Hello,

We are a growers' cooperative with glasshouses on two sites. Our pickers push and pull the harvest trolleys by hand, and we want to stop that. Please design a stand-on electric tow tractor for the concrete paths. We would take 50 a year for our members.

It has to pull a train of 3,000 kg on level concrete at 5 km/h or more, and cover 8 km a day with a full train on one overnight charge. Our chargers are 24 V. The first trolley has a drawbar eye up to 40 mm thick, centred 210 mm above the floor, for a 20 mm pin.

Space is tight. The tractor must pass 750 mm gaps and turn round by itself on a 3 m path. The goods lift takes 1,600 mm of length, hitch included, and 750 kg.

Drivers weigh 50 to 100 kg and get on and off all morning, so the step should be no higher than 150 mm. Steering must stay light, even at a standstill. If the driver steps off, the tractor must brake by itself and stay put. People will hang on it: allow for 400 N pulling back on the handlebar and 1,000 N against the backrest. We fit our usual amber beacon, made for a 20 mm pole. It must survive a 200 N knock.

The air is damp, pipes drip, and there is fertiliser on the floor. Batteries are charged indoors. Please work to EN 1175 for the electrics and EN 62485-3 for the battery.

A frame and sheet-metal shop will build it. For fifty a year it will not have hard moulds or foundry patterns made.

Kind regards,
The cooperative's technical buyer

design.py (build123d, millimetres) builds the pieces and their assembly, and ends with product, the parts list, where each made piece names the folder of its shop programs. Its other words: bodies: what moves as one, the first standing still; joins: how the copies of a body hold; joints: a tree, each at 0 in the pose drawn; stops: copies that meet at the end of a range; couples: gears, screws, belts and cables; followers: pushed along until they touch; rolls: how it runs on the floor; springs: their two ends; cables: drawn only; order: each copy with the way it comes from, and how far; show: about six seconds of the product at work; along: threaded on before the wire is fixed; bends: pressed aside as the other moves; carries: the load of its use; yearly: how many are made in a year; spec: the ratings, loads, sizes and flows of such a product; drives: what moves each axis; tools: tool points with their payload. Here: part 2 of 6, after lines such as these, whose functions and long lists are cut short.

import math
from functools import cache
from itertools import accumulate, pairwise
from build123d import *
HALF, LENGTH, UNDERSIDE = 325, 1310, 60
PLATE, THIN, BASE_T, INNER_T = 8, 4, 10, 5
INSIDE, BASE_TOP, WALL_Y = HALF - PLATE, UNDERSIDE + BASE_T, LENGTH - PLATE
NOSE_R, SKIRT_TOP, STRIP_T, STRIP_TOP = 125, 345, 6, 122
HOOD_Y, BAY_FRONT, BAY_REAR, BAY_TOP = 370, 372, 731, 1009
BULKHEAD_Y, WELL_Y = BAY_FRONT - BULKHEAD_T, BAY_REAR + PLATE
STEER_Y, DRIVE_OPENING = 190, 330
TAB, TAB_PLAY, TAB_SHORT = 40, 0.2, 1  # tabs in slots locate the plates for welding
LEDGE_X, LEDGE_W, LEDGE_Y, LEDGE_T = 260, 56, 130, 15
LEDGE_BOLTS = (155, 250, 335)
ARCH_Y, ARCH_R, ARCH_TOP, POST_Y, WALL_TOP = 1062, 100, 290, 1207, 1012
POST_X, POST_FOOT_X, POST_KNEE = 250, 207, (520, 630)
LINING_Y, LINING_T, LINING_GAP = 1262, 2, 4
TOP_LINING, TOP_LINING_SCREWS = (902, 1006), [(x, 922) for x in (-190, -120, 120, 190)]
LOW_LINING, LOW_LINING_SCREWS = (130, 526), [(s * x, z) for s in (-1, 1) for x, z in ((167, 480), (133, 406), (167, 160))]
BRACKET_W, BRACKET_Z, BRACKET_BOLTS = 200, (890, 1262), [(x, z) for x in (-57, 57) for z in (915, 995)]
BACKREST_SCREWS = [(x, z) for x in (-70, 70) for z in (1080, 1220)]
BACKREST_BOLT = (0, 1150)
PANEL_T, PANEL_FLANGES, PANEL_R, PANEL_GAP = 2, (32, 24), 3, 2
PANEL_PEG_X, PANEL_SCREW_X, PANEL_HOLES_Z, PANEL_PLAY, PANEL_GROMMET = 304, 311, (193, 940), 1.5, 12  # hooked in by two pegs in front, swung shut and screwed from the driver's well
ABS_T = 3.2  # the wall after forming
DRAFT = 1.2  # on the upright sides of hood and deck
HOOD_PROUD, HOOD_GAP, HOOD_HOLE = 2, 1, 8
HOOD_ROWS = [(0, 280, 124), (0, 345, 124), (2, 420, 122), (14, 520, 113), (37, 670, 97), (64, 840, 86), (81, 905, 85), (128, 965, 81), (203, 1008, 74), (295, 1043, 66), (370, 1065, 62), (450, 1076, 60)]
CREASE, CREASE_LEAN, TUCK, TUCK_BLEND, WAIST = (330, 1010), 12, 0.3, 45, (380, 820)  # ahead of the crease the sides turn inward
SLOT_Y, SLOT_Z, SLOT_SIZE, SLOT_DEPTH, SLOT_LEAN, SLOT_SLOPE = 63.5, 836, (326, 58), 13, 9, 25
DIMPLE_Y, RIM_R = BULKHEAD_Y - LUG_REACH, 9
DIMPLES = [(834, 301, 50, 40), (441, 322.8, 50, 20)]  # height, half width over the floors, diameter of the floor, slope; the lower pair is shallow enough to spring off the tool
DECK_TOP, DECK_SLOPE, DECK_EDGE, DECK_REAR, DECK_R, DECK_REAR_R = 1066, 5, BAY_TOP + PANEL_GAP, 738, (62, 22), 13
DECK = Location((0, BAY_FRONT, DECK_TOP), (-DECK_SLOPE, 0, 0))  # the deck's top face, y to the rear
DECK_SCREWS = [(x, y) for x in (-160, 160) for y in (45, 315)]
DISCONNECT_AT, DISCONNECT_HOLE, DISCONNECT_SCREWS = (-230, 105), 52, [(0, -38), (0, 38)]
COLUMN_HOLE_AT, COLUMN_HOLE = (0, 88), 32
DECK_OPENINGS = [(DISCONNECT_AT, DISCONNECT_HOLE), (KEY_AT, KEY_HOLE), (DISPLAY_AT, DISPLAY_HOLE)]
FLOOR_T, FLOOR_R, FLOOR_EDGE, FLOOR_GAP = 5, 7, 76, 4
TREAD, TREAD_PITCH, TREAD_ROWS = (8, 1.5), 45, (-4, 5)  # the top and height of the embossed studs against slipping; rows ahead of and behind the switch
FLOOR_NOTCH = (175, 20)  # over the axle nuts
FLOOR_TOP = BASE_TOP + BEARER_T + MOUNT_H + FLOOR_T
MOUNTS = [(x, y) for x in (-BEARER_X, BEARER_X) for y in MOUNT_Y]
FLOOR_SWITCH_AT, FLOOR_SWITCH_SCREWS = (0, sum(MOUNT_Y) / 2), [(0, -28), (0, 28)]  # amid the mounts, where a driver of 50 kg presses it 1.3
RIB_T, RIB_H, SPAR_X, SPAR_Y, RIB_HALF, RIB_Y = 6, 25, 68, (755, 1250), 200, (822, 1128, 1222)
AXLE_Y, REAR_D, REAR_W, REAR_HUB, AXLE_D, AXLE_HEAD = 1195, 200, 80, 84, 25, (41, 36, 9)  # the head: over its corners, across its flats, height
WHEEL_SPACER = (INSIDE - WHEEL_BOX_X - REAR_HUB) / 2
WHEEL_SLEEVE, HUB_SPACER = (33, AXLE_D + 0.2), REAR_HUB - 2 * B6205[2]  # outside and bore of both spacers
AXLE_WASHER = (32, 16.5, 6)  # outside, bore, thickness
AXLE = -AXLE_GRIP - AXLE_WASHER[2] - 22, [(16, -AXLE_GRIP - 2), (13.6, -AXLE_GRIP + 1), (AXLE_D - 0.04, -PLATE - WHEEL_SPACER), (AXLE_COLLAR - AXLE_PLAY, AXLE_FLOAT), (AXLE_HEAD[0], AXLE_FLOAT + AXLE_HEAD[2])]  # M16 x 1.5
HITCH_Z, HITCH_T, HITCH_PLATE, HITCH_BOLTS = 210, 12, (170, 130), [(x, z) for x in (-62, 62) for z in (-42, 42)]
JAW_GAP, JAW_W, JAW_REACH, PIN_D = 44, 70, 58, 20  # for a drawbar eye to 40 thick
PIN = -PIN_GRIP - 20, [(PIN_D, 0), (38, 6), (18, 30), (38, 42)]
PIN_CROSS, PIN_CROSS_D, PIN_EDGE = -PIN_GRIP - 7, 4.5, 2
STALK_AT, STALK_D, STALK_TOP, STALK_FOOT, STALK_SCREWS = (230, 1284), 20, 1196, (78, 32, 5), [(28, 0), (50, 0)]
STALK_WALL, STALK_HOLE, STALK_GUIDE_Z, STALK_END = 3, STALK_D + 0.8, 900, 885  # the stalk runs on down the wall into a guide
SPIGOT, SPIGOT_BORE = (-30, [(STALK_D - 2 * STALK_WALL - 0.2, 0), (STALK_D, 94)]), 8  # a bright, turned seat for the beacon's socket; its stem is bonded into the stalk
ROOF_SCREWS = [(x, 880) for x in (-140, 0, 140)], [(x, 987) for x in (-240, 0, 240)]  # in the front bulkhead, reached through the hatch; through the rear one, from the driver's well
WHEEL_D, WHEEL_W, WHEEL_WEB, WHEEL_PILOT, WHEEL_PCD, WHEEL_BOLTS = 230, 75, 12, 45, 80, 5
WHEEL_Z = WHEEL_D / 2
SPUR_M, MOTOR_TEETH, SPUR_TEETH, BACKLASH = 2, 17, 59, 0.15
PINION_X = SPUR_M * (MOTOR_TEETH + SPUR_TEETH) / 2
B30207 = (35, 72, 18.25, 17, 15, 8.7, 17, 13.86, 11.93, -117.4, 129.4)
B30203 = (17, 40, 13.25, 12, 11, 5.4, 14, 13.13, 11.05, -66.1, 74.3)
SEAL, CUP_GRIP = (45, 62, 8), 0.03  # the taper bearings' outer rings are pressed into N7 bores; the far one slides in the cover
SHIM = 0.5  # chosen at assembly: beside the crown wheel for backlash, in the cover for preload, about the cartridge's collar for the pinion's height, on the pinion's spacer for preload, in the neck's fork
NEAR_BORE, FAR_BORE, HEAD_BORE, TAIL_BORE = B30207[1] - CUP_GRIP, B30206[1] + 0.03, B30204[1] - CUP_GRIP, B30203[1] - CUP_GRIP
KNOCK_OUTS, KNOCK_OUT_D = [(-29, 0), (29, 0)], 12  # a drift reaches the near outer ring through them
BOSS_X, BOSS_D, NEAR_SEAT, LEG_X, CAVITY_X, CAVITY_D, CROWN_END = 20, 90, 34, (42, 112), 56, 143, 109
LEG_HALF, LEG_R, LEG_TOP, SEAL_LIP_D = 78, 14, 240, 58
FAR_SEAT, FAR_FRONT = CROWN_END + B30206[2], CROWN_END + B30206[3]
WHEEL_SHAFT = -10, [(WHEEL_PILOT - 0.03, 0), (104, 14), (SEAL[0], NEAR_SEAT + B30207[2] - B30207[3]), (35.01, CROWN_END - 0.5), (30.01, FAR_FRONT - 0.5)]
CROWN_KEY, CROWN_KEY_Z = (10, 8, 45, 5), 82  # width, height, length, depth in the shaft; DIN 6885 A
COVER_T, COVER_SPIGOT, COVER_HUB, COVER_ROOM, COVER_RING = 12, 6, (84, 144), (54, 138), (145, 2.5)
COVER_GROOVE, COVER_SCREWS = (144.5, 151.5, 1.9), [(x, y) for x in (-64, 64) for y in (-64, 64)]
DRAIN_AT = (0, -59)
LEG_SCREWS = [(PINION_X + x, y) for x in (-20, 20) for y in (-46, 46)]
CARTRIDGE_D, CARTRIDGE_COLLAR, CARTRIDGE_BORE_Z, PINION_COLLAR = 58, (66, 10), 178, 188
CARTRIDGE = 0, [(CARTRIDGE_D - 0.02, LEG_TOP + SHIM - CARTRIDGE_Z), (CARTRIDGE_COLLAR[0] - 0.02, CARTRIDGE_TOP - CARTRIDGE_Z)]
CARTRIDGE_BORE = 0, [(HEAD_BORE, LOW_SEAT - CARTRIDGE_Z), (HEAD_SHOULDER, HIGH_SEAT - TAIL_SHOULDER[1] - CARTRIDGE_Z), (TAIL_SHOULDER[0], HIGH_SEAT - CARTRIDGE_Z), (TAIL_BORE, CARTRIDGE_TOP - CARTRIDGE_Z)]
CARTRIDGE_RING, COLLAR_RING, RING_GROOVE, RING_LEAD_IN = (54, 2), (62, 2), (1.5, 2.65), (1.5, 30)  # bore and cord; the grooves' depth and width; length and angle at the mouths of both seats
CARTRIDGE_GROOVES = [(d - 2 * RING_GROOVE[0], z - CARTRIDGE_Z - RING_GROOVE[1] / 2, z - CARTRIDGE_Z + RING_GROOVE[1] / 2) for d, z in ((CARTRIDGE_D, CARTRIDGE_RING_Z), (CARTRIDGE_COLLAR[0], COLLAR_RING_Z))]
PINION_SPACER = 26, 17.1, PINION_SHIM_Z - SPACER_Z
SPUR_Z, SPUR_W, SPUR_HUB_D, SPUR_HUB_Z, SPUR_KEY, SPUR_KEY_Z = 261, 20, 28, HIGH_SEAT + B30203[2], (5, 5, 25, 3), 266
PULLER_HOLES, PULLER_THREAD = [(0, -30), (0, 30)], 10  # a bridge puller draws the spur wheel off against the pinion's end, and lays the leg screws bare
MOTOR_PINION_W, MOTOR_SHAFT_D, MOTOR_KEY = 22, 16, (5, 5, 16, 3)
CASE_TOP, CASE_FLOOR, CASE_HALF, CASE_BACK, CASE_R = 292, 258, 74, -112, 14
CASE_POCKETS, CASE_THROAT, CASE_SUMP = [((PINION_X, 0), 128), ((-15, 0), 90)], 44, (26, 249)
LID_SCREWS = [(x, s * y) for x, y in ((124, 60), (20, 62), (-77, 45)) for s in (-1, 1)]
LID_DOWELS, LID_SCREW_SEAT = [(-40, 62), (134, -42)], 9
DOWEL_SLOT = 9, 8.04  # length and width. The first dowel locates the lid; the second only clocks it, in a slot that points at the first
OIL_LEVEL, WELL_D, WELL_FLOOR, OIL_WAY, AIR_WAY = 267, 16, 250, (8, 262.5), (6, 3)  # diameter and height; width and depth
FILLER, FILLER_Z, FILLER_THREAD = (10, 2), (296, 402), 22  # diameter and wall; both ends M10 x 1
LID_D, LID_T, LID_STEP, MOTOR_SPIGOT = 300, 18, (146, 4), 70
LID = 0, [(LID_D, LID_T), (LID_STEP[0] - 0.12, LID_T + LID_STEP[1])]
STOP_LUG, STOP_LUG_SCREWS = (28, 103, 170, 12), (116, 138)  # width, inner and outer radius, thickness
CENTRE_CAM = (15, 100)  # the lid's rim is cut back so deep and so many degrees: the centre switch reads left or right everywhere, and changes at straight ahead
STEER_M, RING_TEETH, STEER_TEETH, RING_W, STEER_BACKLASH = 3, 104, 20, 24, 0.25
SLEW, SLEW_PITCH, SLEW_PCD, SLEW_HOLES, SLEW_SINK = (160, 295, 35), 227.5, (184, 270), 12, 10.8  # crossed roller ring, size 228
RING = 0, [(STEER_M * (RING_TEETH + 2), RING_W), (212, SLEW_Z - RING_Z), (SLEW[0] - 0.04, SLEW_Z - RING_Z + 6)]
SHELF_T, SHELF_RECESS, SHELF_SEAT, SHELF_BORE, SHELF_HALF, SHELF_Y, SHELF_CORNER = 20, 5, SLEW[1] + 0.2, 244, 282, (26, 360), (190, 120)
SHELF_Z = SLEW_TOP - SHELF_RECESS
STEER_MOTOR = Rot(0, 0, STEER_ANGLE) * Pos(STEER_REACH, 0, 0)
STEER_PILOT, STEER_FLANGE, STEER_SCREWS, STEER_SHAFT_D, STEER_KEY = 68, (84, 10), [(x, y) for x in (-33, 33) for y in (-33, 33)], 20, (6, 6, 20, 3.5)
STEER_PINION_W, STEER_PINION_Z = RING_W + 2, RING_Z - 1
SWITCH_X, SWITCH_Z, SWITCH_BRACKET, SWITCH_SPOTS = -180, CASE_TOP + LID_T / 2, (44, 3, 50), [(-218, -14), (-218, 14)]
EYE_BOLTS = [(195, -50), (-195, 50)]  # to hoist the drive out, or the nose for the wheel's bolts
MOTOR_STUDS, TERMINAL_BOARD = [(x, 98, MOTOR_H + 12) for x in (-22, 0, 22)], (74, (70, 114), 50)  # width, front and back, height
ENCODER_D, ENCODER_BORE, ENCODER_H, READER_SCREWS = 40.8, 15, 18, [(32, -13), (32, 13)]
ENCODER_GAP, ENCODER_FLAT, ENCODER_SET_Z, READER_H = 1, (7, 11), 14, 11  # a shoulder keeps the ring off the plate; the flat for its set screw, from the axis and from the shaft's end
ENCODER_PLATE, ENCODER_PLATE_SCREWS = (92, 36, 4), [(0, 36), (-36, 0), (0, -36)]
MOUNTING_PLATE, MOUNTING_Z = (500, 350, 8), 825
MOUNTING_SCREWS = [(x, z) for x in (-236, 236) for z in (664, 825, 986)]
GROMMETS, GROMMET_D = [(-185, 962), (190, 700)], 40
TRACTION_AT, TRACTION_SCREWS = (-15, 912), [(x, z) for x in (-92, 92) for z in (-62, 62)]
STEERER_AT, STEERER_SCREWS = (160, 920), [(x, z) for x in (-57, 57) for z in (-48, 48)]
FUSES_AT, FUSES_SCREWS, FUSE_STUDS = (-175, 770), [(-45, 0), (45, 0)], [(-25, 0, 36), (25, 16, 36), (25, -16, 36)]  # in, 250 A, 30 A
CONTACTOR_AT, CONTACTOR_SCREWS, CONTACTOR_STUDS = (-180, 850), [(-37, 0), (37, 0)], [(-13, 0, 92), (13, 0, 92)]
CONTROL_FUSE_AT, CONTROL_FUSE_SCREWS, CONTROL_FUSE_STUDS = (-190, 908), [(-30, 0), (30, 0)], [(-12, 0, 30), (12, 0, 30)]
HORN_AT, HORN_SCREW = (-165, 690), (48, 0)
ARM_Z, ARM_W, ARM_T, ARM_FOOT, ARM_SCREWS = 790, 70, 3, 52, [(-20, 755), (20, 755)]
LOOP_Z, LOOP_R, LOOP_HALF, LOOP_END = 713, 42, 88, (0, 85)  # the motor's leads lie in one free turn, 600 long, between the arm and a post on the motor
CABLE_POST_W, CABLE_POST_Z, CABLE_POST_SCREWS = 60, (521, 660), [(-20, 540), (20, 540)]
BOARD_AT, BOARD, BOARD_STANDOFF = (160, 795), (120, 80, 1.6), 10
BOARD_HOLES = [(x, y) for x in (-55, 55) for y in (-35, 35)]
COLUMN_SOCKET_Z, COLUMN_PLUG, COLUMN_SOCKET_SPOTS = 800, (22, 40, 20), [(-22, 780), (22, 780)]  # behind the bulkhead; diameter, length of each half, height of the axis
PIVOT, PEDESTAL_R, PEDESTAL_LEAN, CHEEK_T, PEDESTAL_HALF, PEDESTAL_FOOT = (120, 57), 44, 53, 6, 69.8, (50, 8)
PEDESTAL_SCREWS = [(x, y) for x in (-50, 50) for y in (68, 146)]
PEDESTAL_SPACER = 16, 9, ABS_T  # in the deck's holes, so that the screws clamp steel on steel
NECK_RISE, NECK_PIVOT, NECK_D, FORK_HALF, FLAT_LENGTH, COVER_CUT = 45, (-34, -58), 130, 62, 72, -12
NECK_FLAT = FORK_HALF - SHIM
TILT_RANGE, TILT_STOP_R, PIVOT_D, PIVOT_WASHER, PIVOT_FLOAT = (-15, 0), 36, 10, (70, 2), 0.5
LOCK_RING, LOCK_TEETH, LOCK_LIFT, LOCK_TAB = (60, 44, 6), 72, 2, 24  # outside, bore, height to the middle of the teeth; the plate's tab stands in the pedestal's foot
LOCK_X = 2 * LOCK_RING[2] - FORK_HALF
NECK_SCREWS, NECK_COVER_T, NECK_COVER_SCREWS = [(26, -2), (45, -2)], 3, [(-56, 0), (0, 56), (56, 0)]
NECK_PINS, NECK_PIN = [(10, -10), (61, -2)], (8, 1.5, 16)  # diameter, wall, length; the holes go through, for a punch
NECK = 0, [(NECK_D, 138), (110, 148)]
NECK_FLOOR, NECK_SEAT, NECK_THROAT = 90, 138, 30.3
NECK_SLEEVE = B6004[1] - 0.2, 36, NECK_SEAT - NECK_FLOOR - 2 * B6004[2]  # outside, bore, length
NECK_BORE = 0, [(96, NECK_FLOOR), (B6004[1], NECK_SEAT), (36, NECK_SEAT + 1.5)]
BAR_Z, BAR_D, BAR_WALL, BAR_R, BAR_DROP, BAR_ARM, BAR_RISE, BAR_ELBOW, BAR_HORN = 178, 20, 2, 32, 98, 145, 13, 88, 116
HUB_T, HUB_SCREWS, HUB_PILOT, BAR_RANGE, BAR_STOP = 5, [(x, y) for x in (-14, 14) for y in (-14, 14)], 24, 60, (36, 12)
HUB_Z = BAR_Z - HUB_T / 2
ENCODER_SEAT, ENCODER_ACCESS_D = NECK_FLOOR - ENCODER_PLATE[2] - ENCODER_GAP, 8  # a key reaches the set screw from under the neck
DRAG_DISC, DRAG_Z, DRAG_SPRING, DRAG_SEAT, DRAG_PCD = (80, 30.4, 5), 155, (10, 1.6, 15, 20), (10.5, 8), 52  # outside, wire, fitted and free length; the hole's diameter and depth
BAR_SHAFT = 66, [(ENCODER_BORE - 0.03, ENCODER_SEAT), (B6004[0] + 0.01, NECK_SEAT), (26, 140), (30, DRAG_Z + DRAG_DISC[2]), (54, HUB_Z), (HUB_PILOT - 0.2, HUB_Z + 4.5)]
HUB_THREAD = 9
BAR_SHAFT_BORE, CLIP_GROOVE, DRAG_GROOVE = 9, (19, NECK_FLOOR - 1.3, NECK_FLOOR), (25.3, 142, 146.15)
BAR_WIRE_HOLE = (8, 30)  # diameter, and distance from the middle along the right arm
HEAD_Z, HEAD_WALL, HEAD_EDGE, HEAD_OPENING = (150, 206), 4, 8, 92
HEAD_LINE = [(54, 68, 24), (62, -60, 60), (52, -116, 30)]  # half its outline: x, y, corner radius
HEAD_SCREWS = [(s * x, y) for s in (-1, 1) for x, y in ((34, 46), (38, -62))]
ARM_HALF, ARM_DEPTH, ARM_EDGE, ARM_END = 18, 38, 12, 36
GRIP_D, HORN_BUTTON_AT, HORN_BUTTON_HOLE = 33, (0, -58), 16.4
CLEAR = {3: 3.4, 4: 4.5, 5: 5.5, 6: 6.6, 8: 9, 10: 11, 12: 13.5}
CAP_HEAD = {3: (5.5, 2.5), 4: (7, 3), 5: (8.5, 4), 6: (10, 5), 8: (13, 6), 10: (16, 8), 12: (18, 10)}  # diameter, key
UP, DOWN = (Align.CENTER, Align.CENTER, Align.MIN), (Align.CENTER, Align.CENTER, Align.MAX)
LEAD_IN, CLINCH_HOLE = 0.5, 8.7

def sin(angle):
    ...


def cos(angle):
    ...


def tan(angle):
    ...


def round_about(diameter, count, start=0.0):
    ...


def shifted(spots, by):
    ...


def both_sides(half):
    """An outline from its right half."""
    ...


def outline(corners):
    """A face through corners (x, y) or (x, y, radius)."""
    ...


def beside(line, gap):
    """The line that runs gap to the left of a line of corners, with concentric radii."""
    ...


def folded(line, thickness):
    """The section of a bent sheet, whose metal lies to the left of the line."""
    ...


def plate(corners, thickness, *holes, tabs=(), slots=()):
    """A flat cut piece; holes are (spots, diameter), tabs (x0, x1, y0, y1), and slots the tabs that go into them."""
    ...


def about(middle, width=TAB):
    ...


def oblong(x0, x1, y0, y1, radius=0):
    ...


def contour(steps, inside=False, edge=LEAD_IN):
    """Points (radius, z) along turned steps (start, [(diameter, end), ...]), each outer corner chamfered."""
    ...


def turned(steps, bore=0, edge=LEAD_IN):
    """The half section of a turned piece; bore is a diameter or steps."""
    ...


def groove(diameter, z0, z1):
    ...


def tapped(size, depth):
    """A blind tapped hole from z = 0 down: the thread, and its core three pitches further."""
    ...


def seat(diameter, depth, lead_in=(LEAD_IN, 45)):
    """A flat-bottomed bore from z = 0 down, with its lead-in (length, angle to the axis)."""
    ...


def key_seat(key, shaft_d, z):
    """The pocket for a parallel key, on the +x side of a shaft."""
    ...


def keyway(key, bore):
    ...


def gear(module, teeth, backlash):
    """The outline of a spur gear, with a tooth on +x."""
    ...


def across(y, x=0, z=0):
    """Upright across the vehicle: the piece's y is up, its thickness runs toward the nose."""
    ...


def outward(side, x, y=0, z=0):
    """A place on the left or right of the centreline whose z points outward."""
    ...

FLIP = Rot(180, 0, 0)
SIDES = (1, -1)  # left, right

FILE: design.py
def make_top_lining():
    return plate(oblong(LINING_GAP - POST_X, POST_X - LINING_GAP, *TOP_LINING, 4), LINING_T, (TOP_LINING_SCREWS, CLEAR[5]))


def make_low_lining():
    return plate(oblong(LINING_GAP - POST_FOOT_X, POST_FOOT_X - LINING_GAP, *LOW_LINING, 4), LINING_T, (LOW_LINING_SCREWS, CLEAR[5]))


FLOOR_Y, FLOOR_TONGUE = (WELL_Y + FLOOR_GAP, ARCH_Y - FLOOR_GAP, LINING_Y - LINING_T - FLOOR_GAP), POST_FOOT_X - FLOOR_GAP  # front edge, shoulders, rear edge
TREAD_GRID = [(column * TREAD_PITCH, FLOOR_SWITCH_AT[1] + row * TREAD_PITCH) for row in range(TREAD_ROWS[0], TREAD_ROWS[1] + 1) for column in range(-6, 7)]
TREAD_SPOTS = [(x, y) for x, y in TREAD_GRID if (y < FLOOR_Y[1] - 20 or abs(x) < FLOOR_NOTCH[0]) and all(math.dist((x, y), hole) > 25 for hole in [*MOUNTS, FLOOR_SWITCH_AT])]


def floor_pan():
    """The floor plate without its studs."""
    radius, (front, shoulder, rear), (notch_x, notch_y) = FLOOR_R + FLOOR_T, FLOOR_Y, FLOOR_NOTCH
    line = [(HALF, FLOOR_EDGE - FLOOR_TOP), (HALF, 0, radius), (-HALF, 0, radius), (-HALF, FLOOR_EDGE - FLOOR_TOP)]
    side = [(FLOOR_TONGUE, front), (FLOOR_TONGUE, AXLE_Y - notch_y), (notch_x, AXLE_Y - notch_y), (notch_x, AXLE_Y + notch_y), (FLOOR_TONGUE, AXLE_Y + notch_y), (FLOOR_TONGUE, rear)]
    with BuildPart() as pan:
        extrude(Plane.XZ.offset(-front) * folded(line, FLOOR_T), shoulder - front, dir=(0, 1, 0))
        extrude(outline(both_sides(side)), -FLOOR_T)
        with Locations(*MOUNTS):
            Hole(CLEAR[8] / 2, FLOOR_T)
        with Locations(FLOOR_SWITCH_AT):
            Hole(2.5, FLOOR_T)
    return pan.part


def make_floor_plate():
    top, height = TREAD
    with BuildPart() as floor:
        add(floor_pan())
        for z, mode in ((0, Mode.ADD), (-FLOOR_T, Mode.SUBTRACT)):
            with Locations(*[(x, y, z) for x, y in TREAD_SPOTS]):
                Cone(top / 2 + height, top / 2, height, align=UP, mode=mode)
    return floor.part


def make_floor_spar():
    """Spars and ribs cross in halving joints."""
    front, rear = SPAR_Y
    return plate([(front, 0), (front, -RIB_H, 6), (rear, -RIB_H, 3), (rear, 0)], RIB_T, slots=[(*about(y, RIB_T), -RIB_H / 2, 0) for y in RIB_Y])


def make_floor_rib():
    return plate(both_sides([(RIB_HALF, -RIB_H, 6), (RIB_HALF, 0)]), RIB_T, slots=[(*about(side * SPAR_X, RIB_T), -RIB_H, -RIB_H / 2) for side in SIDES])


def make_hitch_plate():
    width, height = HITCH_PLATE
    return plate(oblong(-width / 2, width / 2, -height / 2, height / 2, 12), HITCH_T, (HITCH_BOLTS, CLEAR[12]))


def make_hitch_jaw():
    return plate([(JAW_W / 2, 0), (JAW_W / 2, JAW_REACH + 30, 28), (-JAW_W / 2, JAW_REACH + 30, 28), (-JAW_W / 2, 0)], HITCH_T, ([(0, JAW_REACH)], PIN_D + 1))


def make_hitch_pin():
    with BuildPart() as pin:
        revolve(turned(PIN, edge=PIN_EDGE), Axis.Z)
        with Locations((0, 0, PIN_CROSS)):
            Cylinder(PIN_CROSS_D / 2, PIN_D, rotation=(0, 90, 0), mode=Mode.SUBTRACT)
    return pin.part


def axle_flats():
    with BuildSketch() as hexagon:
        RegularPolygon(AXLE_HEAD[1] / 2, 6, major_radius=False)
    return hexagon.sketch


def make_rear_axle():
    with BuildPart() as axle:
        revolve(turned(AXLE, edge=1), Axis.Z)
        extrude(axle_flats(), -AXLE[0], both=True, mode=Mode.INTERSECT)
    return axle.part


def sleeve(outside, bore, length):
    with BuildPart() as bush:
        revolve(turned((0, [(outside, length)]), bore), Axis.Z)
    return bush.part


def make_wheel_spacer():
    return sleeve(*WHEEL_SLEEVE, WHEEL_SPACER)


def make_axle_washer():
    return sleeve(*AXLE_WASHER)


def make_hub_spacer():
    return sleeve(*WHEEL_SLEEVE, HUB_SPACER)


def make_backrest_bracket():
    low, high = BRACKET_Z
    return plate(both_sides([(BRACKET_W / 2, low, 8), (BRACKET_W / 2, high, 20)]), PLATE, (BRACKET_BOLTS, 8), ([*BACKREST_SCREWS, BACKREST_BOLT], CLEAR[8]))


def make_stalk_foot():
    length, width, thickness = STALK_FOOT
    return plate(oblong(-width / 2, length - width / 2, -width / 2, width / 2, 10), thickness, ([(0, 0)], STALK_D + 0.3), (STALK_SCREWS, CLEAR[5]))


def make_stalk_guide():
    x = STALK_AT[0]
    return plate(oblong(x - 18, x + 18, LINING_Y + INNER_T, WALL_Y), INNER_T, ([STALK_AT], STALK_HOLE))


STALK_LENGTH = STALK_TOP - STALK_END


def make_stalk():
    with BuildPart() as stalk:
        Cylinder(STALK_D / 2, STALK_LENGTH, align=UP)
        Cylinder(STALK_D / 2 - STALK_WALL, STALK_LENGTH, align=UP, mode=Mode.SUBTRACT)
    return stalk.part


def make_beacon_spigot():
    with BuildPart() as spigot:
        revolve(turned(SPIGOT, SPIGOT_BORE), Axis.Z)
    return spigot.part


# ======== Covers


PANEL_HALF, PANEL_Z = (BAY_REAR - BAY_FRONT - PANEL_PLAY) / 2, (STRIP_TOP + PANEL_GAP + BAY_TOP) / 2


def make_side_panel():
    """Turned upside down it fits the other side."""
    radius, (front, rear) = PANEL_R + PANEL_T, PANEL_FLANGES
    line = [(-front, -PANEL_HALF), (0, -PANEL_HALF, radius), (0, PANEL_HALF, radius), (-rear, PANEL_HALF)]
    with BuildPart() as panel:
        extrude(folded(line, PANEL_T), BAY_TOP - PANEL_Z, both=True)
        with Locations(*[(x - HALF, y, z - PANEL_Z) for x, y in ((PANEL_PEG_X, -PANEL_HALF), (PANEL_SCREW_X, PANEL_HALF)) for z in PANEL_HOLES_Z]):  # for the clinch nuts
            Cylinder(CLINCH_HOLE / 2, 4 * PANEL_T, rotation=(90, 0, 0), mode=Mode.SUBTRACT)
    return panel.part


def hood_side(y, z):
    """Half the hood's width."""
    past = (CREASE[0] - y) * cos(CREASE_LEAN) + (z - CREASE[1]) * sin(CREASE_LEAN)
    tuck = past if past > TUCK_BLEND else max(past + TUCK_BLEND, 0) ** 2 / (4 * TUCK_BLEND)
    rise = min(max((z - WAIST[0]) / (WAIST[1] - WAIST[0]), 0), 1)
    return HALF + HOOD_PROUD - TUCK * tuck * rise * rise * (3 - 2 * rise) - (HOOD_Y - y) * tan(DRAFT)


@cache
def hood_spine():
    return Edge.make_spline([Vector(radius, y, z) for y, z, radius in HOOD_ROWS], tangents=[Vector(0, 0, 1), Vector(0, 1, 0)])


@cache
def hood_row(s):
    at, way = hood_spine() @ s, hood_spine() % s
    return Vector(0, at.Y, at.Z), Vector(0, way.Z, -way.Y).normalized(), at.X


def hood_point(s, t):
    """s runs from 0 to 1 up the centre line; t from 0 to 1 round the shoulder, and on to 2 along the side."""
    at, inward, radius = hood_row(s)
    if t <= 1:
        p = at + inward * radius * (1 - cos(90 * t))
        return p + Vector(hood_side(p.Y, p.Z) - radius * (1 - sin(90 * t)), 0, 0)
    start, end, f = at + inward * radius, Vector(0, HOOD_ROWS[-1][0] - 40 * (1 - s), HOOD_ROWS[0][1] + 40 * s), t - 1
    p = start * (1 - f) ** 2 + (start + inward * 60) * 2 * f * (1 - f) + end * f * f
    return p + Vector(hood_side(p.Y, p.Z), 0, 0)


def hood_skin(s, t, wall, step=1e-4):
    normal = (hood_point(min(s + step, 1), t) - hood_point(max(s - step, 0), t)).cross(hood_point(s, t + step) - hood_point(s, t))
    p = hood_point(s, t) + normal.normalized() * wall
    return Vector(p.X, HOOD_ROWS[-1][0] if s == 1 else p.Y, HOOD_ROWS[0][1] if s == 0 else p.Z)


def hood_body(wall, count=30):
    sections = []
    for k in range(count + 1):
        shoulder, side = ([hood_skin(k / count, zone + n / 6, wall) for n in range(7)] for zone in (0, 1))
        half = [Edge.make_spline(points, parameters=list(range(7))) for points in (shoulder, side)]
        other = [edge.mirror(Plane.YZ) for edge in half]
        sections.append(Wire([Edge.make_line(other[0] @ 0, shoulder[0]), *half, Edge.make_line(side[-1], other[1] @ 1), *other[::-1]]))
    return Solid.make_loft(sections)


def hood_slot(wall):
    face = Plane((0, SLOT_Y, SLOT_Z), x_dir=(1, 0, 0), z_dir=(0, cos(SLOT_LEAN), -sin(SLOT_LEAN)))
    with BuildPart() as slot:
        for depth in (-10, SLOT_DEPTH + wall):
            with BuildSketch(face.offset(depth)):
                SlotOverall(*(size + 2 * wall / cos(SLOT_SLOPE) - 2 * depth * tan(SLOT_SLOPE) for size in SLOT_SIZE))
        loft(ruled=True)
        fillet(slot.faces().filter_by(face).sort_by(SortBy.AREA)[0].edges(), 7 + wall)
    return slot.part


def hood_dimple(z, floor, diameter, slope, side, wall):
    radius = diameter / 2 + wall * tan(slope / 2)
    with BuildPart() as dimple:
        with Locations(Plane((side * (floor - wall), DIMPLE_Y, z), x_dir=(0, 0, 1), z_dir=(side, 0, 0))):
            Cone(radius, radius + 34, 34 * tan(slope), align=UP)
        fillet(dimple.edges().filter_by(GeomType.CIRCLE).sort_by(SortBy.RADIUS)[0], 5 + wall)
    return dimple.part


@cache
def hood_form(wall):
    """The hood as a solid, wall under its outer face."""
    with BuildPart() as form:
        add(hood_body(wall))
        add([hood_slot(wall), *(hood_dimple(*row, side, wall) for row in DIMPLES for side in (-1, 1))], mode=Mode.SUBTRACT)
        fillet([edge for face in form.faces().filter_by(GeomType.BSPLINE) for rim in face.inner_wires() for edge in rim.edges()], RIM_R - wall)
    return form.part


HOOD_SCREWS = [Plane((side * floor, DIMPLE_Y, z), z_dir=(side, 0, 0)).location for z, floor, *_ in DIMPLES for side in (-1, 1)]


def make_hood():
    with BuildPart() as hood:
        add(hood_form(0))
        add(hood_form(ABS_T), mode=Mode.SUBTRACT)
        with Locations((0, HOOD_Y, SKIRT_TOP + HOOD_GAP)):
            Box(800, 400, 800, align=(Align.CENTER, Align.MAX, Align.MIN), mode=Mode.INTERSECT)
        with Locations(*HOOD_SCREWS):
            Hole(HOOD_HOLE / 2, 2 * ABS_T)
    return hood.part


def deck_form(wall, foot=DECK_EDGE - 15, front=BAY_FRONT - 20):
    """The deck as a solid, wall under its outer face."""
    with BuildPart() as form:
        for y in (front, DECK_REAR + 10):
            top = DECK_TOP + 0.05 - wall / cos(DECK_SLOPE) - (y - BAY_FRONT) * tan(DECK_SLOPE)
            radius = DECK_R[0] + (DECK_R[1] - DECK_R[0]) * (y - BAY_FRONT) / (DECK_REAR - BAY_FRONT) - wall
            half = lambda z: HALF - wall - (z - DECK_EDGE) * tan(DRAFT)
            with BuildSketch(Plane.XZ.offset(-y)):
                add(outline(both_sides([(half(foot), foot), (half(top), top, radius)])))
        loft(ruled=True)
        split(bisect_by=Plane(DECK).offset(-wall), keep=Keep.BOTTOM)
        split(bisect_by=Plane((0, DECK_REAR - wall, DECK_EDGE), z_dir=(0, -cos(3), -sin(3))))
        fillet([e for e in form.faces().sort_by(Axis.Y)[-1].edges() if e.center().Z > foot + 1], DECK_REAR_R - wall)
    return form.part


def make_deck():
    with BuildPart() as deck:
        add(deck_form(0))
        add(deck_form(ABS_T), mode=Mode.SUBTRACT)
        with Locations((0, BAY_FRONT, DECK_EDGE)):
            Box(800, 400, 100, align=(Align.CENTER, Align.MIN, Align.MIN), mode=Mode.INTERSECT)
        for spots, diameter in DECK_HOLES:
            with Locations(*[DECK * Pos(x, y) for x, y in spots]):
                Hole(diameter / 2, 2 * ABS_T)
    return deck.part


DECK_HOLES = [*(([at], d) for at, d in DECK_OPENINGS), ([COLUMN_HOLE_AT], COLUMN_HOLE), (PEDESTAL_SCREWS, PEDESTAL_SPACER[0] + 2), (DECK_SCREWS + shifted(DISCONNECT_SCREWS, DISCONNECT_AT), CLEAR[6])]


# ======== Gearbox and steering; none of it shows. Leg and cover stand on the wheel's axis, case and lid on the steering axis

SLEW_INNER, SLEW_OUTER = (round_about(d, SLEW_HOLES, 15) for d in SLEW_PCD)
MOTOR_BOLTS, FILLER_AT = SLEW_INNER[1::3], SLEW_INNER[6]
RING_BOLTS = [spot for spot in SLEW_INNER if spot not in [*MOTOR_BOLTS, FILLER_AT]]
LEG_OUTLINE = [(-LEG_HALF, -LEG_HALF, LEG_R), (LEG_HALF, -LEG_HALF, LEG_R), (LEG_HALF, LEG_TOP - WHEEL_Z), (-LEG_HALF, LEG_TOP - WHEEL_Z)]
LEG_BORE = BOSS_X, [(SEAL[1], BOSS_X + SEAL[2] + 0.5), (SEAL_LIP_D, NEAR_SEAT), (NEAR_BORE, CAVITY_X), (CAVITY_D, LEG_X[1])]
COVER_THREAD, LEG_THREAD, LID_THREAD = 16, 22, 20


def make_gearbox_leg():
    top = Plane((0, LEG_TOP - WHEEL_Z, 0), x_dir=(0, 0, 1), z_dir=(0, 1, 0))
    with BuildPart() as leg:
        extrude(Plane.XY.offset(LEG_X[0]) * outline(LEG_OUTLINE), LEG_X[1] - LEG_X[0])
        with Locations((0, 0, BOSS_X)):
            Cylinder(BOSS_D / 2, LEG_X[0] - BOSS_X, align=UP)
        revolve(Plane.XZ * outline([(0, BOSS_X), *contour(LEG_BORE, True), (0, LEG_X[1])]), Axis.Z, mode=Mode.SUBTRACT)
        with Locations(*[(x, y, NEAR_SEAT) for x, y in KNOCK_OUTS]):
            Cylinder(KNOCK_OUT_D / 2, NEAR_SEAT - LEG_BORE[1][0][1], align=DOWN, mode=Mode.SUBTRACT)
        with Locations(*[(x, y, LEG_X[1]) for x, y in COVER_SCREWS]):
            add(tapped(8, COVER_THREAD), mode=Mode.SUBTRACT)
        with Locations(top.location * Pos(PINION_X, 0)):
            add(seat(CARTRIDGE_D, LEG_TOP - CARTRIDGE_BORE_Z, RING_LEAD_IN), mode=Mode.SUBTRACT)
        with Locations(*[top.location * Pos(x, y) for x, y in LEG_SCREWS]):
            add(tapped(10, LEG_THREAD), mode=Mode.SUBTRACT)
    return leg.part


COVER_SPIGOT_D, COVER_FACE, COVER_OUTLINE = CAVITY_D - 0.06, LEG_X[1] + COVER_T, oblong(-LEG_HALF, LEG_HALF, -LEG_HALF, LEG_HALF, LEG_R)


def make_gearbox_cover():
    face, nose = LEG_X[1], LEG_X[1] - COVER_SPIGOT
    with BuildPart() as cover:
        extrude(Plane.XY.offset(face) * outline(COVER_OUTLINE), COVER_T)
        revolve(turned((nose, [(COVER_SPIGOT_D, COVER_FACE), (COVER_HUB[0], COVER_HUB[1])]), edge=0), Axis.Z)
        chamfer(cover.edges().group_by(Axis.Z)[0], LEAD_IN)
        revolve(Plane.XZ * outline(oblong(COVER_GROOVE[0] / 2, COVER_GROOVE[1] / 2, face, face + COVER_GROOVE[2])), Axis.Z, mode=Mode.SUBTRACT)
        with Locations(Pos(0, 0, nose) * FLIP):
            add(seat(FAR_BORE, FAR_SEAT + SHIM - nose), mode=Mode.SUBTRACT)
            Cylinder(COVER_ROOM[0] / 2, COVER_ROOM[1] - nose, align=DOWN, mode=Mode.SUBTRACT)
        with Locations(*COVER_SCREWS):
            Hole(CLEAR[8] / 2, COVER_HUB[1])
        with Locations(DRAIN_AT):  # M12 x 1.5
            Hole(6, COVER_HUB[1])
    return cover.part


WHEEL_SHAFT_THREAD = 26


def make_wheel_shaft():
    with BuildPart() as shaft:
        revolve(turned(WHEEL_SHAFT), Axis.Z)
        add(key_seat(CROWN_KEY, B30207[0], CROWN_KEY_Z), mode=Mode.SUBTRACT)
        with PolarLocations(WHEEL_PCD / 2, WHEEL_BOLTS):
            Hole(5, 20)
        with Locations((0, 0, WHEEL_SHAFT[1][-1][1])):
            add(tapped(12, WHEEL_SHAFT_THREAD), mode=Mode.SUBTRACT)
    return shaft.part


def make_bearing_cartridge():
    with BuildPart() as cartridge:
        revolve(turned(CARTRIDGE, CARTRIDGE_BORE), Axis.Z)
        for cut in CARTRIDGE_GROOVES:
            revolve(groove(*cut), Axis.Z, mode=Mode.SUBTRACT)
    return cartridge.part


def make_pinion_spacer():
    return sleeve(*PINION_SPACER)


def make_cartridge_shim():
    with BuildPart() as shim:
        Cylinder(CARTRIDGE_COLLAR[0] / 2 - 0.25, SHIM, align=UP)
        Hole(CARTRIDGE_D / 2 + 0.25)
    return shim.part


SPUR_WHEEL = SPUR_HUB_Z - SPUR_Z, [(SPUR_HUB_D - 2, 0), (SPUR_M * (SPUR_TEETH + 2), SPUR_W)]
MOTOR_PINION = 0, [(SPUR_M * (MOTOR_TEETH + 2), MOTOR_PINION_W)]
STEER_PINION = 0, [(STEER_M * (STEER_TEETH + 2), STEER_PINION_W)]


def keyed_gear(blank, module, teeth, backlash, bore, key):
    with BuildPart() as wheel:
        revolve(turned((blank[0], [*blank[1][:-1], (module * (teeth + 4), blank[1][-1][1])]), bore), Axis.Z)
        extrude(gear(module, teeth, backlash), 50, both=True, mode=Mode.INTERSECT)
        extrude(keyway(key, bore), 50, both=True, mode=Mode.SUBTRACT)
    return wheel.part

def make_spur_wheel():
    with BuildPart() as wheel:
        add(keyed_gear(SPUR_WHEEL, SPUR_M, SPUR_TEETH, BACKLASH, B30203[0], SPUR_KEY))
        with Locations(*PULLER_HOLES):
            Hole(PULLER_THREAD / 2)
    return wheel.part


def make_motor_pinion():
    return keyed_gear(MOTOR_PINION, SPUR_M, MOTOR_TEETH, BACKLASH, MOTOR_SHAFT_D, MOTOR_KEY)


def make_steering_pinion():
    return keyed_gear(STEER_PINION, STEER_M, STEER_TEETH, STEER_BACKLASH, STEER_SHAFT_D, STEER_KEY)


CASE_H, DOWEL_DEPTH, DOWEL_PRESS, LEG_SCREW_SEAT, LEG_SINK_D = CASE_TOP - LEG_TOP, 14, 7.98, 7, 18
OIL_WAY_AT, OIL_WAY_DEPTHS = outward(-1, -CASE_BACK, FILLER_AT[1], OIL_WAY[1] - LEG_TOP), (14, 18.5, 66)  # thread, core, drilling
AIR_WAY_ENDS = [FILLER_AT, (CASE_BACK + OIL_WAY_DEPTHS[2], FILLER_AT[1])]


def case_outline():
    with BuildSketch() as flat_case:
        add(outline(oblong(CASE_BACK, LID_D, -CASE_HALF, CASE_HALF)))
        Circle(LID_D / 2, mode=Mode.INTERSECT)
        fillet(flat_case.vertices().group_by(Axis.X)[0], CASE_R)
    return flat_case.sketch


def make_gear_case():
    with BuildPart() as case:
        extrude(case_outline(), CASE_H)
        for spot, diameter in CASE_POCKETS:
            with Locations((*spot, CASE_FLOOR - LEG_TOP)):
                Cylinder(diameter / 2, CASE_H, align=UP, mode=Mode.SUBTRACT)
        with Locations((0, 0, CASE_SUMP[1] - LEG_TOP)):
            Cylinder(CASE_SUMP[0] / 2, CASE_H, align=UP, mode=Mode.SUBTRACT)
        with Locations(Pos(PINION_X, 0) * FLIP):
            add(seat(*CARTRIDGE_COLLAR, RING_LEAD_IN), mode=Mode.SUBTRACT)
            Hole(CASE_THROAT / 2, CASE_H)
        with Locations(*[(x, y, CASE_H) for x, y in LEG_SCREWS]):
            CounterBoreHole(CLEAR[10] / 2, LEG_SINK_D / 2, CASE_H - LEG_SCREW_SEAT, CASE_H)
        with Locations(*[(x, y, CASE_H) for x, y in LID_SCREWS]):
            add(tapped(8, LID_THREAD), mode=Mode.SUBTRACT)
        with Locations(*[(x, y, CASE_H) for x, y in LID_DOWELS]):
            Cylinder(DOWEL_PRESS / 2, DOWEL_DEPTH, align=DOWN, mode=Mode.SUBTRACT)
            Cylinder(3.9, DOWEL_DEPTH + 2, align=DOWN, mode=Mode.SUBTRACT)
        with Locations((*FILLER_AT, CASE_H)):
            Hole(WELL_D / 2, CASE_TOP - WELL_FLOOR)
        with BuildSketch(Plane.XY.offset(CASE_H)):
            with Locations(Vector(AIR_WAY_ENDS[0]) / 2 + Vector(AIR_WAY_ENDS[1]) / 2):
                SlotCenterToCenter(math.dist(*AIR_WAY_ENDS), AIR_WAY[0])
        extrude(amount=-AIR_WAY[1], mode=Mode.SUBTRACT)
        with Locations(OIL_WAY_AT):  # plugged, M12 x 1.5
            for diameter, depth in zip((12, 10.5, OIL_WAY[0]), OIL_WAY_DEPTHS):
                Cylinder(diameter / 2, depth, align=DOWN, mode=Mode.SUBTRACT)
    return case.part


STOP_LUG_SPOTS, LID_H, LID_SINK_D, DOWEL_SLIP = [(0, -r) for r in STOP_LUG_SCREWS], LID_T + LID_STEP[1], 14, 8.02


def centre_cam():
    """The relief in the lid's rim, whose end lies before the centre switch at straight ahead."""
    depth, angle = CENTRE_CAM
    with BuildSketch() as relief:
        with BuildLine(mode=Mode.PRIVATE):
            track = CenterArc((0, 0), LID_D / 2, 180 - angle, angle - math.degrees(2 * depth / LID_D))
        SlotArc(track, 2 * depth)
    return relief.sketch


def dowel_slot():
    (x0, y0), (x1, y1) = LID_DOWELS
    with BuildSketch() as slot:
        with Locations((x1, y1)):
            SlotOverall(*DOWEL_SLOT, rotation=math.degrees(math.atan2(y1 - y0, x1 - x0)))
    return slot.sketch


def make_gearbox_lid():
    with BuildPart() as lid:
        revolve(turned(LID, MOTOR_SPIGOT), Axis.Z)
        for spots, diameter in ((SLEW_INNER, 10), (STOP_LUG_SPOTS, 8), (LID_DOWELS[:1], DOWEL_SLIP)):
            with Locations(*spots):
                Hole(diameter / 2, LID_H)
        extrude(dowel_slot(), LID_H, mode=Mode.SUBTRACT)
        with Locations(*[(x, y, LID_H) for x, y in LID_SCREWS]):
            CounterBoreHole(CLEAR[8] / 2, LID_SINK_D / 2, LID_H - LID_SCREW_SEAT, LID_H)
        extrude(centre_cam(), LID_H, mode=Mode.SUBTRACT)
    return lid.part


FILLER_LENGTH = FILLER_Z[1] - FILLER_Z[0]


def make_filler_tube():
    diameter, wall = FILLER
    with BuildPart() as tube:
        revolve(turned((0, [(diameter, FILLER_LENGTH)])), Axis.Z)
        Hole(diameter / 2 - wall)
    return tube.part


def make_stop_lug():
    width, inner, outer, thickness = STOP_LUG
    return plate(oblong(-width / 2, width / 2, -outer, -inner, 2), thickness, (STOP_LUG_SPOTS, CLEAR[8]))


def make_ring_gear():
    with BuildPart() as ring:
        revolve(turned((0, [(RING[1][0][0] + 2 * STEER_M, RING_W), *RING[1][1:]]), LID_STEP[0]), Axis.Z)
        extrude(gear(STEER_M, RING_TEETH, STEER_BACKLASH), 50, both=True, mode=Mode.INTERSECT)
        with Locations(*SLEW_INNER):
            Hole(CLEAR[10] / 2, 50)
    return ring.part


STEER_AT = tuple(STEER_MOTOR.position)[:2]
STEER_SPOTS = [tuple((STEER_MOTOR * Pos(x, y)).position)[:2] for x, y in STEER_SCREWS]
SHELF_BOLTS = [(x, y - STEER_Y) for x in (-LEDGE_X, LEDGE_X) for y in LEDGE_BOLTS]
SHELF_OUTLINE = both_sides([(SHELF_CORNER[0], SHELF_Y[0] - STEER_Y, 20), (SHELF_HALF, SHELF_CORNER[1] - STEER_Y, 20), (SHELF_HALF, SHELF_Y[1] - STEER_Y, 10)])


def make_drive_plate():
    with BuildPart() as shelf:
        add(plate(SHELF_OUTLINE, SHELF_T, ([(0, 0)], SHELF_BORE), ([STEER_AT], STEER_PILOT), (SHELF_BOLTS, CLEAR[12]), (SLEW_OUTER, 10), (STEER_SPOTS + SWITCH_SPOTS, 6), (EYE_BOLTS, 12)))
        with Locations(FLIP):
            add(seat(SHELF_SEAT, SHELF_RECESS), mode=Mode.SUBTRACT)
    return shelf.part


def make_switch_bracket():
    width, thickness, length = SWITCH_BRACKET
    drop = SWITCH_Z - SHELF_Z
    with BuildPart() as bracket:
        extrude(Plane.XZ * folded([(SWITCH_X, drop - 16), (SWITCH_X, 0, 2 * thickness), (SWITCH_X - length, 0)], thickness), width / 2, both=True)
        with Locations(*SWITCH_SPOTS):
            Hole(CLEAR[6] / 2, 2 * thickness)
        with Locations(Plane((SWITCH_X, 0, drop), z_dir=(1, 0, 0))):
            Hole(6.25, 2 * thickness)
    return bracket.part


def make_encoder_plate():
    outside, bore, thickness = ENCODER_PLATE
    with BuildPart() as disc:
        Cylinder(outside / 2, thickness, align=UP)
        for spots, diameter in (([(0, 0)], bore), (ENCODER_PLATE_SCREWS, CLEAR[4]), (READER_SCREWS, 3)):
            with Locations(*spots):
                Hole(diameter / 2)
    return disc.part


# ======== Carriers of the electrics; none of them shows

UNIT_SCREWS = shifted(TRACTION_SCREWS, TRACTION_AT) + shifted(STEERER_SCREWS, STEERER_AT) + shifted(FUSES_SCREWS, FUSES_AT) + shifted(CONTACTOR_SCREWS, CONTACTOR_AT) + shifted([HORN_SCREW], HORN_AT) + ARM_SCREWS
UNIT_SCREWS += shifted(CONTROL_FUSE_SCREWS, CONTROL_FUSE_AT)


def make_mounting_plate():
    width, height, thickness = MOUNTING_PLATE
    return plate(oblong(-width / 2, width / 2, MOUNTING_Z - height / 2, MOUNTING_Z + height / 2, 8), thickness, (MOUNTING_SCREWS, CLEAR[6]), (GROMMETS, GROMMET_D + 14),
                 (UNIT_SCREWS, 6), (shifted(BOARD_HOLES, BOARD_AT), 3), (COLUMN_SOCKET_SPOTS + ROOF_SCREWS[0], 9))


MOUNTING_Y = BULKHEAD_Y - MOUNTING_PLATE[2]


def make_cable_arm():
    """Holds the loop of motor cables over the steering axis."""
    reach = MOUNTING_Y - STEER_Y
    with BuildPart() as arm:
        extrude(Plane.YZ * folded([(0, -ARM_FOOT), (0, 0, 2 * ARM_T), (-reach - ARM_W / 2, 0)], ARM_T), ARM_W / 2, both=True)
        fillet(arm.edges().filter_by(Axis.Z).group_by(Axis.Y)[0], 20)
        with Locations((0, -reach, 0)):
            Hole(GROMMET_D / 2, 2 * ARM_T)
        with Locations(*[Plane((x, 0, z - ARM_Z), z_dir=(0, 1, 0)) for x, z in ARM_SCREWS]):
            Hole(CLEAR[6] / 2, 2 * ARM_T)
    return arm.part


def make_cable_post():
    """Grips the loop's other end on the motor, so that no twist reaches the terminals."""
    (foot, top), back = CABLE_POST_Z, TERMINAL_BOARD[1][1] + ARM_T
    with BuildPart() as post:
        extrude(Plane.YZ * folded([(back, foot - top), (back, 0, 2 * ARM_T), (LOOP_END[1] - CABLE_POST_W / 2, 0)], ARM_T), CABLE_POST_W / 2, both=True)
        fillet(post.edges().filter_by(Axis.Z).group_by(Axis.Y)[0], 20)
        with Locations(LOOP_END):
            Hole(GROMMET_D / 2, 2 * ARM_T)
        with Locations(*[Plane((x, back, z - top), z_dir=(0, 1, 0)) for x, z in CABLE_POST_SCREWS]):
            Hole(CLEAR[6] / 2, 2 * ARM_T)
    return post.part


def make_interface_board():
    length, width, thickness = BOARD
    return plate(oblong(-length / 2, length / 2, -width / 2, width / 2), thickness, (BOARD_HOLES, 3.2))


# ======== Steering column

PEDESTAL_TOE = PIVOT[0] - (PEDESTAL_R + PIVOT[1] * cos(PEDESTAL_LEAN)) / sin(PEDESTAL_LEAN)
PEDESTAL_SLANT = (PIVOT[0] - PEDESTAL_TOE) * cos(PEDESTAL_LEAN) + PIVOT[1] * sin(PEDESTAL_LEAN)
PEDESTAL_REAR, FRONT_START = PIVOT[0] + PEDESTAL_R, CHEEK_T / tan(PEDESTAL_LEAN)


def make_pedestal_cheek():
    corners = [(PEDESTAL_TOE, 0), (PEDESTAL_REAR, 0), (PEDESTAL_REAR, (PEDESTAL_REAR - PEDESTAL_TOE) * tan(PEDESTAL_LEAN), PEDESTAL_R)]
    with BuildPart() as cheek:
        with BuildSketch():
            add(outline(corners))
            with Locations(PIVOT):
                Circle(PIVOT_D / 2 + 0.2, mode=Mode.SUBTRACT)
            with BuildLine(mode=Mode.PRIVATE):
                track = CenterArc(PIVOT, TILT_STOP_R, TILT_RANGE[0] - 90, TILT_RANGE[1] - TILT_RANGE[0])
            SlotArc(track, CAP_HEAD[6][0] + 0.3, mode=Mode.SUBTRACT)  # its ends stop the tilt
        extrude(amount=CHEEK_T)
    return cheek.part


def make_pedestal_front():
    return plate(oblong(-PEDESTAL_HALF, PEDESTAL_HALF, FRONT_START, PEDESTAL_SLANT), CHEEK_T)


def make_pedestal_foot():
    return plate(oblong(-PEDESTAL_HALF, PEDESTAL_HALF, PEDESTAL_FOOT[0], PEDESTAL_REAR), PEDESTAL_FOOT[1], ([COLUMN_HOLE_AT], COLUMN_HOLE), (PEDESTAL_SCREWS, 8),
                 slots=[(LOCK_X - LOCK_LIFT / 2, LOCK_X + CHEEK_T + 2 * LOCK_LIFT, *about(PIVOT[0], LOCK_TAB))])


TILT_STOP = (NECK_PIVOT[0] - TILT_STOP_R * sin(NECK_RISE), NECK_PIVOT[1] - TILT_STOP_R * cos(NECK_RISE))  # under the pivot


def make_neck_cheek():
    (z, y), radius = NECK_PIVOT, PIVOT_WASHER[0] / 2
    corners = [(z, COVER_CUT), (0, COVER_CUT), (0, 14, 4), (FLAT_LENGTH - 1, 14, 6), (FLAT_LENGTH - 1, -22, 12), (z + 10, y - 28), (z, y)]
    with BuildPart() as cheek:
        with BuildSketch():
            add(outline(corners))
            for spot, lobe in ((NECK_PIVOT, radius), (TILT_STOP, 9)):
                with Locations(spot):
                    Circle(lobe)
            for spots, diameter in (([NECK_PIVOT], PIVOT_D + 0.3), (NECK_SCREWS, CLEAR[6]), (NECK_PINS, NECK_PIN[0]), ([TILT_STOP], 6)):
                with Locations(*spots):
                    Circle(diameter / 2, mode=Mode.SUBTRACT)
        extrude(amount=CHEEK_T)
    return cheek.part


def make_neck_web():
    return plate(oblong(-FORK_HALF, FORK_HALF, NECK_PIVOT[0], -NECK_COVER_T - 0.5), THIN)


def make_neck_shim():
    (near, low), (far, high) = NECK_PINS
    return plate(oblong(near - 8, far + 8, low - 8, high + 9, 3), SHIM, (NECK_SCREWS, CLEAR[6]), (NECK_PINS, NECK_PIN[0] + 1))


def make_pressure_plate():
    """The bolt is spun through its thread by the hexagon head, and a plain nut is jammed against it. Its tab slides in the pedestal's foot, and takes the column's torque there."""
    with BuildPart() as clamp:
        with BuildSketch():
            add(outline(oblong(*about(0, LOCK_TAB), TAB_SHORT - PIVOT[1], 0, 2)))
            Circle(LOCK_RING[0] / 2)
            Circle(PIVOT_D / 2, mode=Mode.SUBTRACT)
        extrude(amount=CHEEK_T)
    return clamp.part


def make_pedestal_spacer():
    return sleeve(*PEDESTAL_SPACER)


def make_friction_washer():
    with BuildPart() as washer:
        Cylinder(PIVOT_WASHER[0] / 2, PIVOT_WASHER[1], align=UP)
        Hole(PIVOT_D / 2 + 0.25)
    return washer.part


NECK_END, STOP_PIN, STOP_PIN_HOLE = NECK[1][-1][1], (55, 22), BAR_STOP[1] - 0.03  # the pin's length and its depth in the neck; the rear shell keeps it in as well
NECK_INSIDE = [*contour(NECK_BORE, True)[:-2], (NECK_BORE[1][-1][0] / 2, NECK_BORE[1][-1][1])]
DRAG_SPOTS, ENCODER_ACCESS = round_about(DRAG_PCD, 3, 30), across(-NECK_D / 2, 0, ENCODER_SEAT - ENCODER_SET_Z)
NECK_FLAT_SCREWS, NECK_FLAT_PINS = ([Plane((s * NECK_FLAT, y, z), z_dir=(s, 0, 0)).location for s in (-1, 1) for z, y in spots] for spots in (NECK_SCREWS, NECK_PINS))
NECK_THREADS = {5: 12, 4: 10}


def make_neck():
    with BuildPart() as neck:
        revolve(turned(NECK), Axis.Z)
        revolve(Plane.XZ * outline([(0, 0), *NECK_INSIDE, (0, NECK_INSIDE[-1][1])]), Axis.Z, mode=Mode.SUBTRACT)
        with Locations((0, 0, NECK_END)):
            add(seat(NECK_THROAT, NECK_END - NECK_SEAT), mode=Mode.SUBTRACT)
        with Locations(*[(s * (NECK_FLAT + 5), 0, 0) for s in (-1, 1)]):
            Box(10, NECK_D, FLAT_LENGTH, align=UP, mode=Mode.SUBTRACT)
        with Locations(*NECK_FLAT_SCREWS):
            Hole(3, 20)
        with Locations(*NECK_FLAT_PINS):
            Hole(NECK_PIN[0] / 2, 20)
        with Locations(*[Pos(x, y) * FLIP for x, y in NECK_COVER_SCREWS]):
            add(tapped(5, NECK_THREADS[5]), mode=Mode.SUBTRACT)
        with Locations(*[Pos(x, y, NECK_FLOOR) * FLIP for x, y in ENCODER_PLATE_SCREWS]):
            add(tapped(4, NECK_THREADS[4]), mode=Mode.SUBTRACT)
        with Locations((0, BAR_STOP[0], NECK_END)):
            Cylinder(STOP_PIN_HOLE / 2, STOP_PIN[1], align=DOWN, mode=Mode.SUBTRACT)
            Cylinder(BAR_STOP[1] / 2 - 0.1, STOP_PIN[1] + 2, align=DOWN, mode=Mode.SUBTRACT)
        with Locations(*[(x, y, NECK_END) for x, y in DRAG_SPOTS]):
            Hole(DRAG_SEAT[0] / 2, DRAG_SEAT[1])
        with Locations(ENCODER_ACCESS):
            Hole(ENCODER_ACCESS_D / 2, NECK_D / 2)
    return neck.part


def make_neck_cover():
    with BuildPart() as cover:
        with BuildSketch():
            Circle(NECK_D / 2)
            add(outline(oblong(-FORK_HALF + 0.3, FORK_HALF - 0.3, COVER_CUT, NECK_D)), mode=Mode.INTERSECT)
            with Locations(*NECK_COVER_SCREWS):
                Circle(CLEAR[5] / 2, mode=Mode.SUBTRACT)
        extrude(amount=NECK_COVER_T)
    return cover.part


def make_bearing_spacer():
    return sleeve(*NECK_SLEEVE)


def make_handlebar_shaft():
    with BuildPart() as shaft:
        revolve(turned(BAR_SHAFT, BAR_SHAFT_BORE), Axis.Z)
        for cut in (CLIP_GROOVE, DRAG_GROOVE):
            revolve(groove(*cut), Axis.Z, mode=Mode.SUBTRACT)
        with Locations(*[(x, y, HUB_Z) for x, y in HUB_SCREWS]):
            add(tapped(5, HUB_THREAD), mode=Mode.SUBTRACT)
        with Locations((0, -ENCODER_FLAT[0], BAR_SHAFT[0])):
            Box(ENCODER_BORE, 2, ENCODER_FLAT[1], align=(Align.CENTER, Align.MAX, Align.MIN), mode=Mode.SUBTRACT)
    return shaft.part


def make_drag_disc():
    """Its fork stands round the stop pin."""
    outside, bore, thickness = DRAG_DISC
    with BuildPart() as disc:
        with BuildSketch():
            Circle(outside / 2)
            Circle(bore / 2, mode=Mode.SUBTRACT)
            with Locations((0, BAR_STOP[0] + 5)):
                SlotCenterToCenter(10, BAR_STOP[1] + 0.1, rotation=90, mode=Mode.SUBTRACT)
        extrude(amount=thickness)
    return disc.part


def make_drag_spring():
    outside, wire, length, _ = DRAG_SPRING
    with BuildPart() as spring:
        Cylinder(outside / 2, length, align=UP)
        Hole(outside / 2 - wire)
    return spring.part


ELBOW_AT = (BAR_ARM * cos(BAR_RISE), BAR_ARM * sin(BAR_RISE) - BAR_DROP)
HORN_WAY = (cos(BAR_RISE + BAR_ELBOW), sin(BAR_RISE + BAR_ELBOW))


def horn_point(length, side=1):
    return side * (ELBOW_AT[0] + length * HORN_WAY[0]), ELBOW_AT[1] + length * HORN_WAY[1]


def horn(length, side):
    """A place on a horn of the handlebar, z along the horn."""
    return Plane((*horn_point(length, side), 0), x_dir=(0, 0, -1), z_dir=(side * HORN_WAY[0], HORN_WAY[1], 0)).location


def bar_line(length):
    return [horn_point(length, -1), (-ELBOW_AT[0], ELBOW_AT[1], BAR_R), (0, -BAR_DROP, BAR_R), (*ELBOW_AT, BAR_R), horn_point(length)]


def bar_rod(diameter):
    with BuildPart() as rod:
        with BuildLine() as path:
            FilletPolyline(*[corner[:2] for corner in bar_line(BAR_HORN)], radius=BAR_R)
        with BuildSketch(Plane(horn(BAR_HORN, -1))):
            Circle(diameter / 2)
        sweep(path=path.line)
    return rod.part


WIRE_HOLE_AT = (BAR_WIRE_HOLE[1] * cos(BAR_RISE), BAR_WIRE_HOLE[1] * sin(BAR_RISE) - BAR_DROP)


def make_handlebar_tube():
    with BuildPart() as tube:
        add(bar_rod(BAR_D))
        add(bar_rod(BAR_D - 2 * BAR_WALL), mode=Mode.SUBTRACT)
        with Locations(WIRE_HOLE_AT):
            Cylinder(BAR_WIRE_HOLE[0] / 2, BAR_D, align=UP, mode=Mode.SUBTRACT)
    return tube.part


def head_outline(inset):
    return outline(beside(both_sides(HEAD_LINE)[::-1] * 2, inset)[1:2 * len(HEAD_LINE) + 1])


def make_handlebar_hub():
    seam = beside(bar_line(BAR_HORN), BAR_D / 2)
    with BuildPart() as hub:
        with BuildSketch():
            add(head_outline(HEAD_WALL + 1))
            add(outline([*seam, (0, 200)]), mode=Mode.INTERSECT)
            for spots, diameter in (([(0, 0)], HUB_PILOT), (HUB_SCREWS, CLEAR[5]), (HEAD_SCREWS, CLEAR[4] + 0.5)):
                with Locations(*spots):
                    Circle(diameter / 2, mode=Mode.SUBTRACT)
            with BuildLine(mode=Mode.PRIVATE):
                track = CenterArc((0, 0), BAR_STOP[0], 90 - BAR_RANGE, 2 * BAR_RANGE)
            SlotArc(track, BAR_STOP[1] + 0.6, mode=Mode.SUBTRACT)  # its ends stop the handlebar
        extrude(amount=HUB_T)
    return hub.part


HEAD_HALF = (HEAD_Z[1] - HEAD_Z[0]) / 2


@cache
def head_body():
    """Both shells of the control head as one, about the plane of the handlebar."""
    line = bar_line(ARM_END + 40)
    inner, outer = beside(line, ARM_HALF), beside(line, -ARM_HALF)
    inner[2], outer[2] = (0, inner[2][1] + 16, 60), (0, outer[2][1] - 4, 200)
    with BuildPart() as arms:
        extrude(outline([(x, y, *(r or [16])) for x, y, *r in [*inner, *outer[::-1]]]), ARM_DEPTH / 2, both=True)
        fillet(arms.edges().filter_by(Plane.XY), ARM_EDGE)
        with Locations(horn(ARM_END, -1), horn(ARM_END, 1)):
            Box(60, 60, 60, align=UP, mode=Mode.SUBTRACT)
    with BuildPart() as head:
        extrude(head_outline(0), HEAD_HALF, both=True)
        fillet(head.edges().filter_by(Plane.XY), HEAD_EDGE)
        add(arms.part)
        extrude(head_outline(HEAD_WALL), HEAD_HALF - HEAD_WALL, both=True, mode=Mode.SUBTRACT)
        add(bar_rod(BAR_D + 0.8), mode=Mode.SUBTRACT)
        with Locations(*[Pos(x, y) * turn * Pos(0, 0, HUB_T / 2) for x, y in HEAD_SCREWS for turn in (Location(), FLIP)]):  # these bosses pinch the hub
            Cylinder(6, HEAD_HALF - HUB_T / 2 - 2, align=UP)
    return head.part


def make_head_front():
    with BuildPart() as shell:
        add(head_body())
        split(bisect_by=Plane.XY, keep=Keep.BOTTOM)
        Hole(HEAD_OPENING / 2)
        with Locations(*[(x, y, -HUB_T / 2) for x, y in HEAD_SCREWS]):  # for heat-set inserts; the holes show beside the neck
            Hole(2.5)
    return shell.part


HEAD_SCREW_SEAT = 10


def make_head_rear():
    with BuildPart() as shell:
        add(head_body())
        split(bisect_by=Plane.XY, keep=Keep.TOP)
        with Locations(*[(x, y, HEAD_HALF) for x, y in HEAD_SCREWS]):
            CounterBoreHole(CLEAR[4] / 2 + 0.1, 4.1, HEAD_HALF - HEAD_SCREW_SEAT, HEAD_HALF)
        with Locations(HORN_BUTTON_AT):
            Hole(HORN_BUTTON_HOLE / 2)
    return shell.part
